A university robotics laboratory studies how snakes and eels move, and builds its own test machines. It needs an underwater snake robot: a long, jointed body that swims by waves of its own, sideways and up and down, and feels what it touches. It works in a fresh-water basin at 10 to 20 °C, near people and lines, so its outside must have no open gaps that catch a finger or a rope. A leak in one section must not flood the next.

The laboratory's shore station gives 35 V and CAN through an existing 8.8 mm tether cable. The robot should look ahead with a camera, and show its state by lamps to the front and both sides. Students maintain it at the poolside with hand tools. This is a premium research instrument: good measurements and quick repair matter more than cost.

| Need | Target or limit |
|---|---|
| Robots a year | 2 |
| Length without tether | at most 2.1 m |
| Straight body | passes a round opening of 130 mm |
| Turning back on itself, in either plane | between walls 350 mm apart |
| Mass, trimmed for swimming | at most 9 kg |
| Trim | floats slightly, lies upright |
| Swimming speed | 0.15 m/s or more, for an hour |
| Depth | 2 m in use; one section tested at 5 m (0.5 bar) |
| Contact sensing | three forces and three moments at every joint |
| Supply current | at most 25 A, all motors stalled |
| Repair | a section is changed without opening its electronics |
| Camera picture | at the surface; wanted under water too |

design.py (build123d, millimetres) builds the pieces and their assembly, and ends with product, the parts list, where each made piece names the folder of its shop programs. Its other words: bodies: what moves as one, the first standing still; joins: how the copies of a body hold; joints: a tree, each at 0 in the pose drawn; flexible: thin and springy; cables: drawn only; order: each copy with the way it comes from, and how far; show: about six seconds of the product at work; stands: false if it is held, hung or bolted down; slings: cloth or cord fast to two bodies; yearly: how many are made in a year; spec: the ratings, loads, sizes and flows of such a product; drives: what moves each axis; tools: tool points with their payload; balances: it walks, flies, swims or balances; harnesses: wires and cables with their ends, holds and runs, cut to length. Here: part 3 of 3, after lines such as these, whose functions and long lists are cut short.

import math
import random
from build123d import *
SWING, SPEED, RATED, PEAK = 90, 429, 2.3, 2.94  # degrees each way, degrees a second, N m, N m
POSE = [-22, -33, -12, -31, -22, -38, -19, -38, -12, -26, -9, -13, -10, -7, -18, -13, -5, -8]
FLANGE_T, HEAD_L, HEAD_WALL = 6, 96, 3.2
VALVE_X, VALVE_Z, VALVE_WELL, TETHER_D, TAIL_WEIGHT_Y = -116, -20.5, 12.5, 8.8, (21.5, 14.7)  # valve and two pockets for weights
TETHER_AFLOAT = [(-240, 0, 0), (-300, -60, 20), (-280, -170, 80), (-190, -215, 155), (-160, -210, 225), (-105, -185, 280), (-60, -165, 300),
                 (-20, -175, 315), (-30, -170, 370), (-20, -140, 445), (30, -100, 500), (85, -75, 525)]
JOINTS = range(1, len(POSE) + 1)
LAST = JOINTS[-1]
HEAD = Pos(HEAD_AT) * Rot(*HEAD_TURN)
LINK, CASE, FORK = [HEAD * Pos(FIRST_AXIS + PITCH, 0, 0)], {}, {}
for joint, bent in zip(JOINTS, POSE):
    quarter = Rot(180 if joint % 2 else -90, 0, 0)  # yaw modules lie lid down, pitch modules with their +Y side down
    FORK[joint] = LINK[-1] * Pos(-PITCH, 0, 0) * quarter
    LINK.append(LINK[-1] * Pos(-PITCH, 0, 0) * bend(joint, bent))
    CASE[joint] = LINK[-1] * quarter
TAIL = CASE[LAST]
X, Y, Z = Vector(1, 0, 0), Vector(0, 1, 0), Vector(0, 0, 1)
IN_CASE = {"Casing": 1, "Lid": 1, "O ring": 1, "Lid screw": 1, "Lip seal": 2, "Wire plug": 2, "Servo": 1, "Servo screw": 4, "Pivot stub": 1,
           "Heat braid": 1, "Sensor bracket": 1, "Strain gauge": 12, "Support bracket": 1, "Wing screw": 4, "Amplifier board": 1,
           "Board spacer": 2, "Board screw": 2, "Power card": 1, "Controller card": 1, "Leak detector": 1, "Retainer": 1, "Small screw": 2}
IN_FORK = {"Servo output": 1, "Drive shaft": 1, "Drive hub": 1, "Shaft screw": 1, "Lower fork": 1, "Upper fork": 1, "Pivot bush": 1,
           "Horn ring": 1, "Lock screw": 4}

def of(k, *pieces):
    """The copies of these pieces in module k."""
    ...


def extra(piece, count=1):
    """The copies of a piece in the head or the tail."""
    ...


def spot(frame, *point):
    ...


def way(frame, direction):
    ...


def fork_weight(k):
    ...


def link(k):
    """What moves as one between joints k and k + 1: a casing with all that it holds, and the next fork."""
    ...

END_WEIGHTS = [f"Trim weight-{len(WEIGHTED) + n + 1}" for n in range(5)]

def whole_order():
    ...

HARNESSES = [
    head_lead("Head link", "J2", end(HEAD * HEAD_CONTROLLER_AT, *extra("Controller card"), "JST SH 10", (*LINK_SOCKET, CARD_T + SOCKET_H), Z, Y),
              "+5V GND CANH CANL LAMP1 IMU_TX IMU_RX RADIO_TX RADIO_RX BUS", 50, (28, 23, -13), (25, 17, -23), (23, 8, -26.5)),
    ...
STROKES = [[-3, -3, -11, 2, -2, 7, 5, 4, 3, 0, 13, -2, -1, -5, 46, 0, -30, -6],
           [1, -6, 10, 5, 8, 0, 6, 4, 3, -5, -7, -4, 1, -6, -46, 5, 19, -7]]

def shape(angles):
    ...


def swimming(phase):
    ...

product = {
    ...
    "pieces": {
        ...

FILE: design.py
        **{name: {"bought": size, "material": "stainless steel 316", "finish": "stainless steel"} for name, size in {
            "Servo screw": "ISO7045 M3x8", "Shaft screw": "ISO10642 M3x20", "Wing screw": "TAPPING 2.9x16", "Lock screw": "TAPPING 2.2x13",
            "Board screw": "ISO7045 M2x12", "Small screw": "TAPPING 2.2x6.5", "Head screw": "TAPPING 2.2x9.5"}.items()}},
    "bodies": {
        "link 0": ["Neck-1", *of(1, *IN_FORK), *fork_weight(1)],
        **{f"link {k}": link(k) for k in JOINTS[:-1]},
        f"link {LAST}": [*of(LAST, *IN_CASE), "Tail-1", "Gland-1", "Gland ring-1", "Gland nut-1", END_WEIGHTS[4], "Valve insert-1", "Air valve-1",
                         "Tether stop-1", "Cuff-2", "Cuff clamp-2", "Cuff ring-2", *extra("Lock screw", 4)]},
    # Servo screws, shaft screw and pivot stub go in with thread locker; the cuffs are cemented into the sleeve and taped over, as a drysuit's are
    "joins": [
        *[[f"{a}-{k}", f"{b}-{k}", how] for k in JOINTS for a, b, how in (
            ("Pivot bush", "Upper fork", "press"), ("Drive hub", "Lower fork", "glue"),
            ("Heat braid", "Servo", "glue"), ("Leak detector", "Casing", "glue"))],
        *[[copy, f"{seat}-{k}", "press"] for k in JOINTS for copy, seat in zip(of(k, "Lip seal", "Wire plug"), ("Casing", "Lid", "Casing", "Casing"))],
        *[[gauge, f"Sensor bracket-{k}", "glue"] for k in JOINTS for gauge in of(k, "Strain gauge")],
        *[[pane, "Head shell-1", "glue"] for pane in ("Camera window-1", *extra("Side window", 2), *extra("Lamp window", 2))],
        *[[bar, "Head shell-1", "glue"] for bar in END_WEIGHTS[2:4]],
        *[[lamp, "Carrier-1", "glue"] for lamp in extra("Lamp", 4)],
        [*extra("Wire plug"), "Neck-1", "press"], ["Valve insert-1", "Tail-1", "glue"],
        *[[f"Cuff-{n}", other, "clamp"] for n, seat in ((1, "Neck-1"), (2, "Tail-1")) for other in (seat, f"Cuff clamp-{n}")],
        *[[f"Cuff ring-{n}", f"{other}-{n}", "press"] for n in (1, 2) for other in ("Cuff", "Cuff clamp")],
        *[["Sleeve-1", cuff, "glue"] for cuff in extra("Cuff", 2)]],
    "joints": [{"name": f"J{k}", "type": "hinge", "on": f"link {k - 1}", "moves": f"link {k}", "at": spot(CASE[k], 0, 0, 0), "axis": way(LINK[k], Z if k % 2 else Y),
                "range": [-SWING - POSE[k - 1], SWING - POSE[k - 1]]} for k in JOINTS],
    # The water carries the weight. The eel gait, at 0.2 m/s, asks about 0.6 N m and a hard stroke 0.7; in air the joints can't hold the body out straight.
    "drives": [{"joint": f"J{k}", "by": of(k, "Servo", "Servo output"), "rated": RATED, "peak": PEAK, "speed": SPEED, "brake": False} for k in JOINTS],
    "tools": [{"on": "Head shell-1", "at": spot(HEAD, HEAD_L, 0, 0), "payload_kg": 0}],
    # The sleeve is fast only to head and tail; between them it lies loose on the modules
    "slings": [["Sleeve-1", "link 0", f"link {LAST}"]],
    "harnesses": HARNESSES,
    "cables": [{"d": TETHER_D, "finish": "black rubber", "through": [
        [f"link {LAST}", spot(TAIL, *here), way(TAIL, (Vector(ahead) - Vector(behind)).normalized() if behind else -X)]
        for behind, here, ahead in zip([None, *TETHER_AFLOAT], TETHER_AFLOAT, [*TETHER_AFLOAT[1:], TETHER_AFLOAT[-1]])]}],
    "order": whole_order(),
    "show": [{"light": True, "seconds": 0.3},
             *[{"move": swimming(phase), "seconds": 0.3, "steady": True} for phase in range(90, 541, 45)],
             *[{"move": shape(stroke), "seconds": 1.2} for stroke in (*STROKES, [0] * LAST)]],
    "balances": True,
    "stands": False,  # nothing holds it but the water, in which it floats
    "spec": {"grams": 7100, "volts": 35, "depth_m": 2,  # trimmed for swimming
             "loads": [{"joint": "J1", "newton_metres": PEAK}, {"in": "Casing-1", "bar": 0.5}]},  # 5 m of water, which presses from outside
}
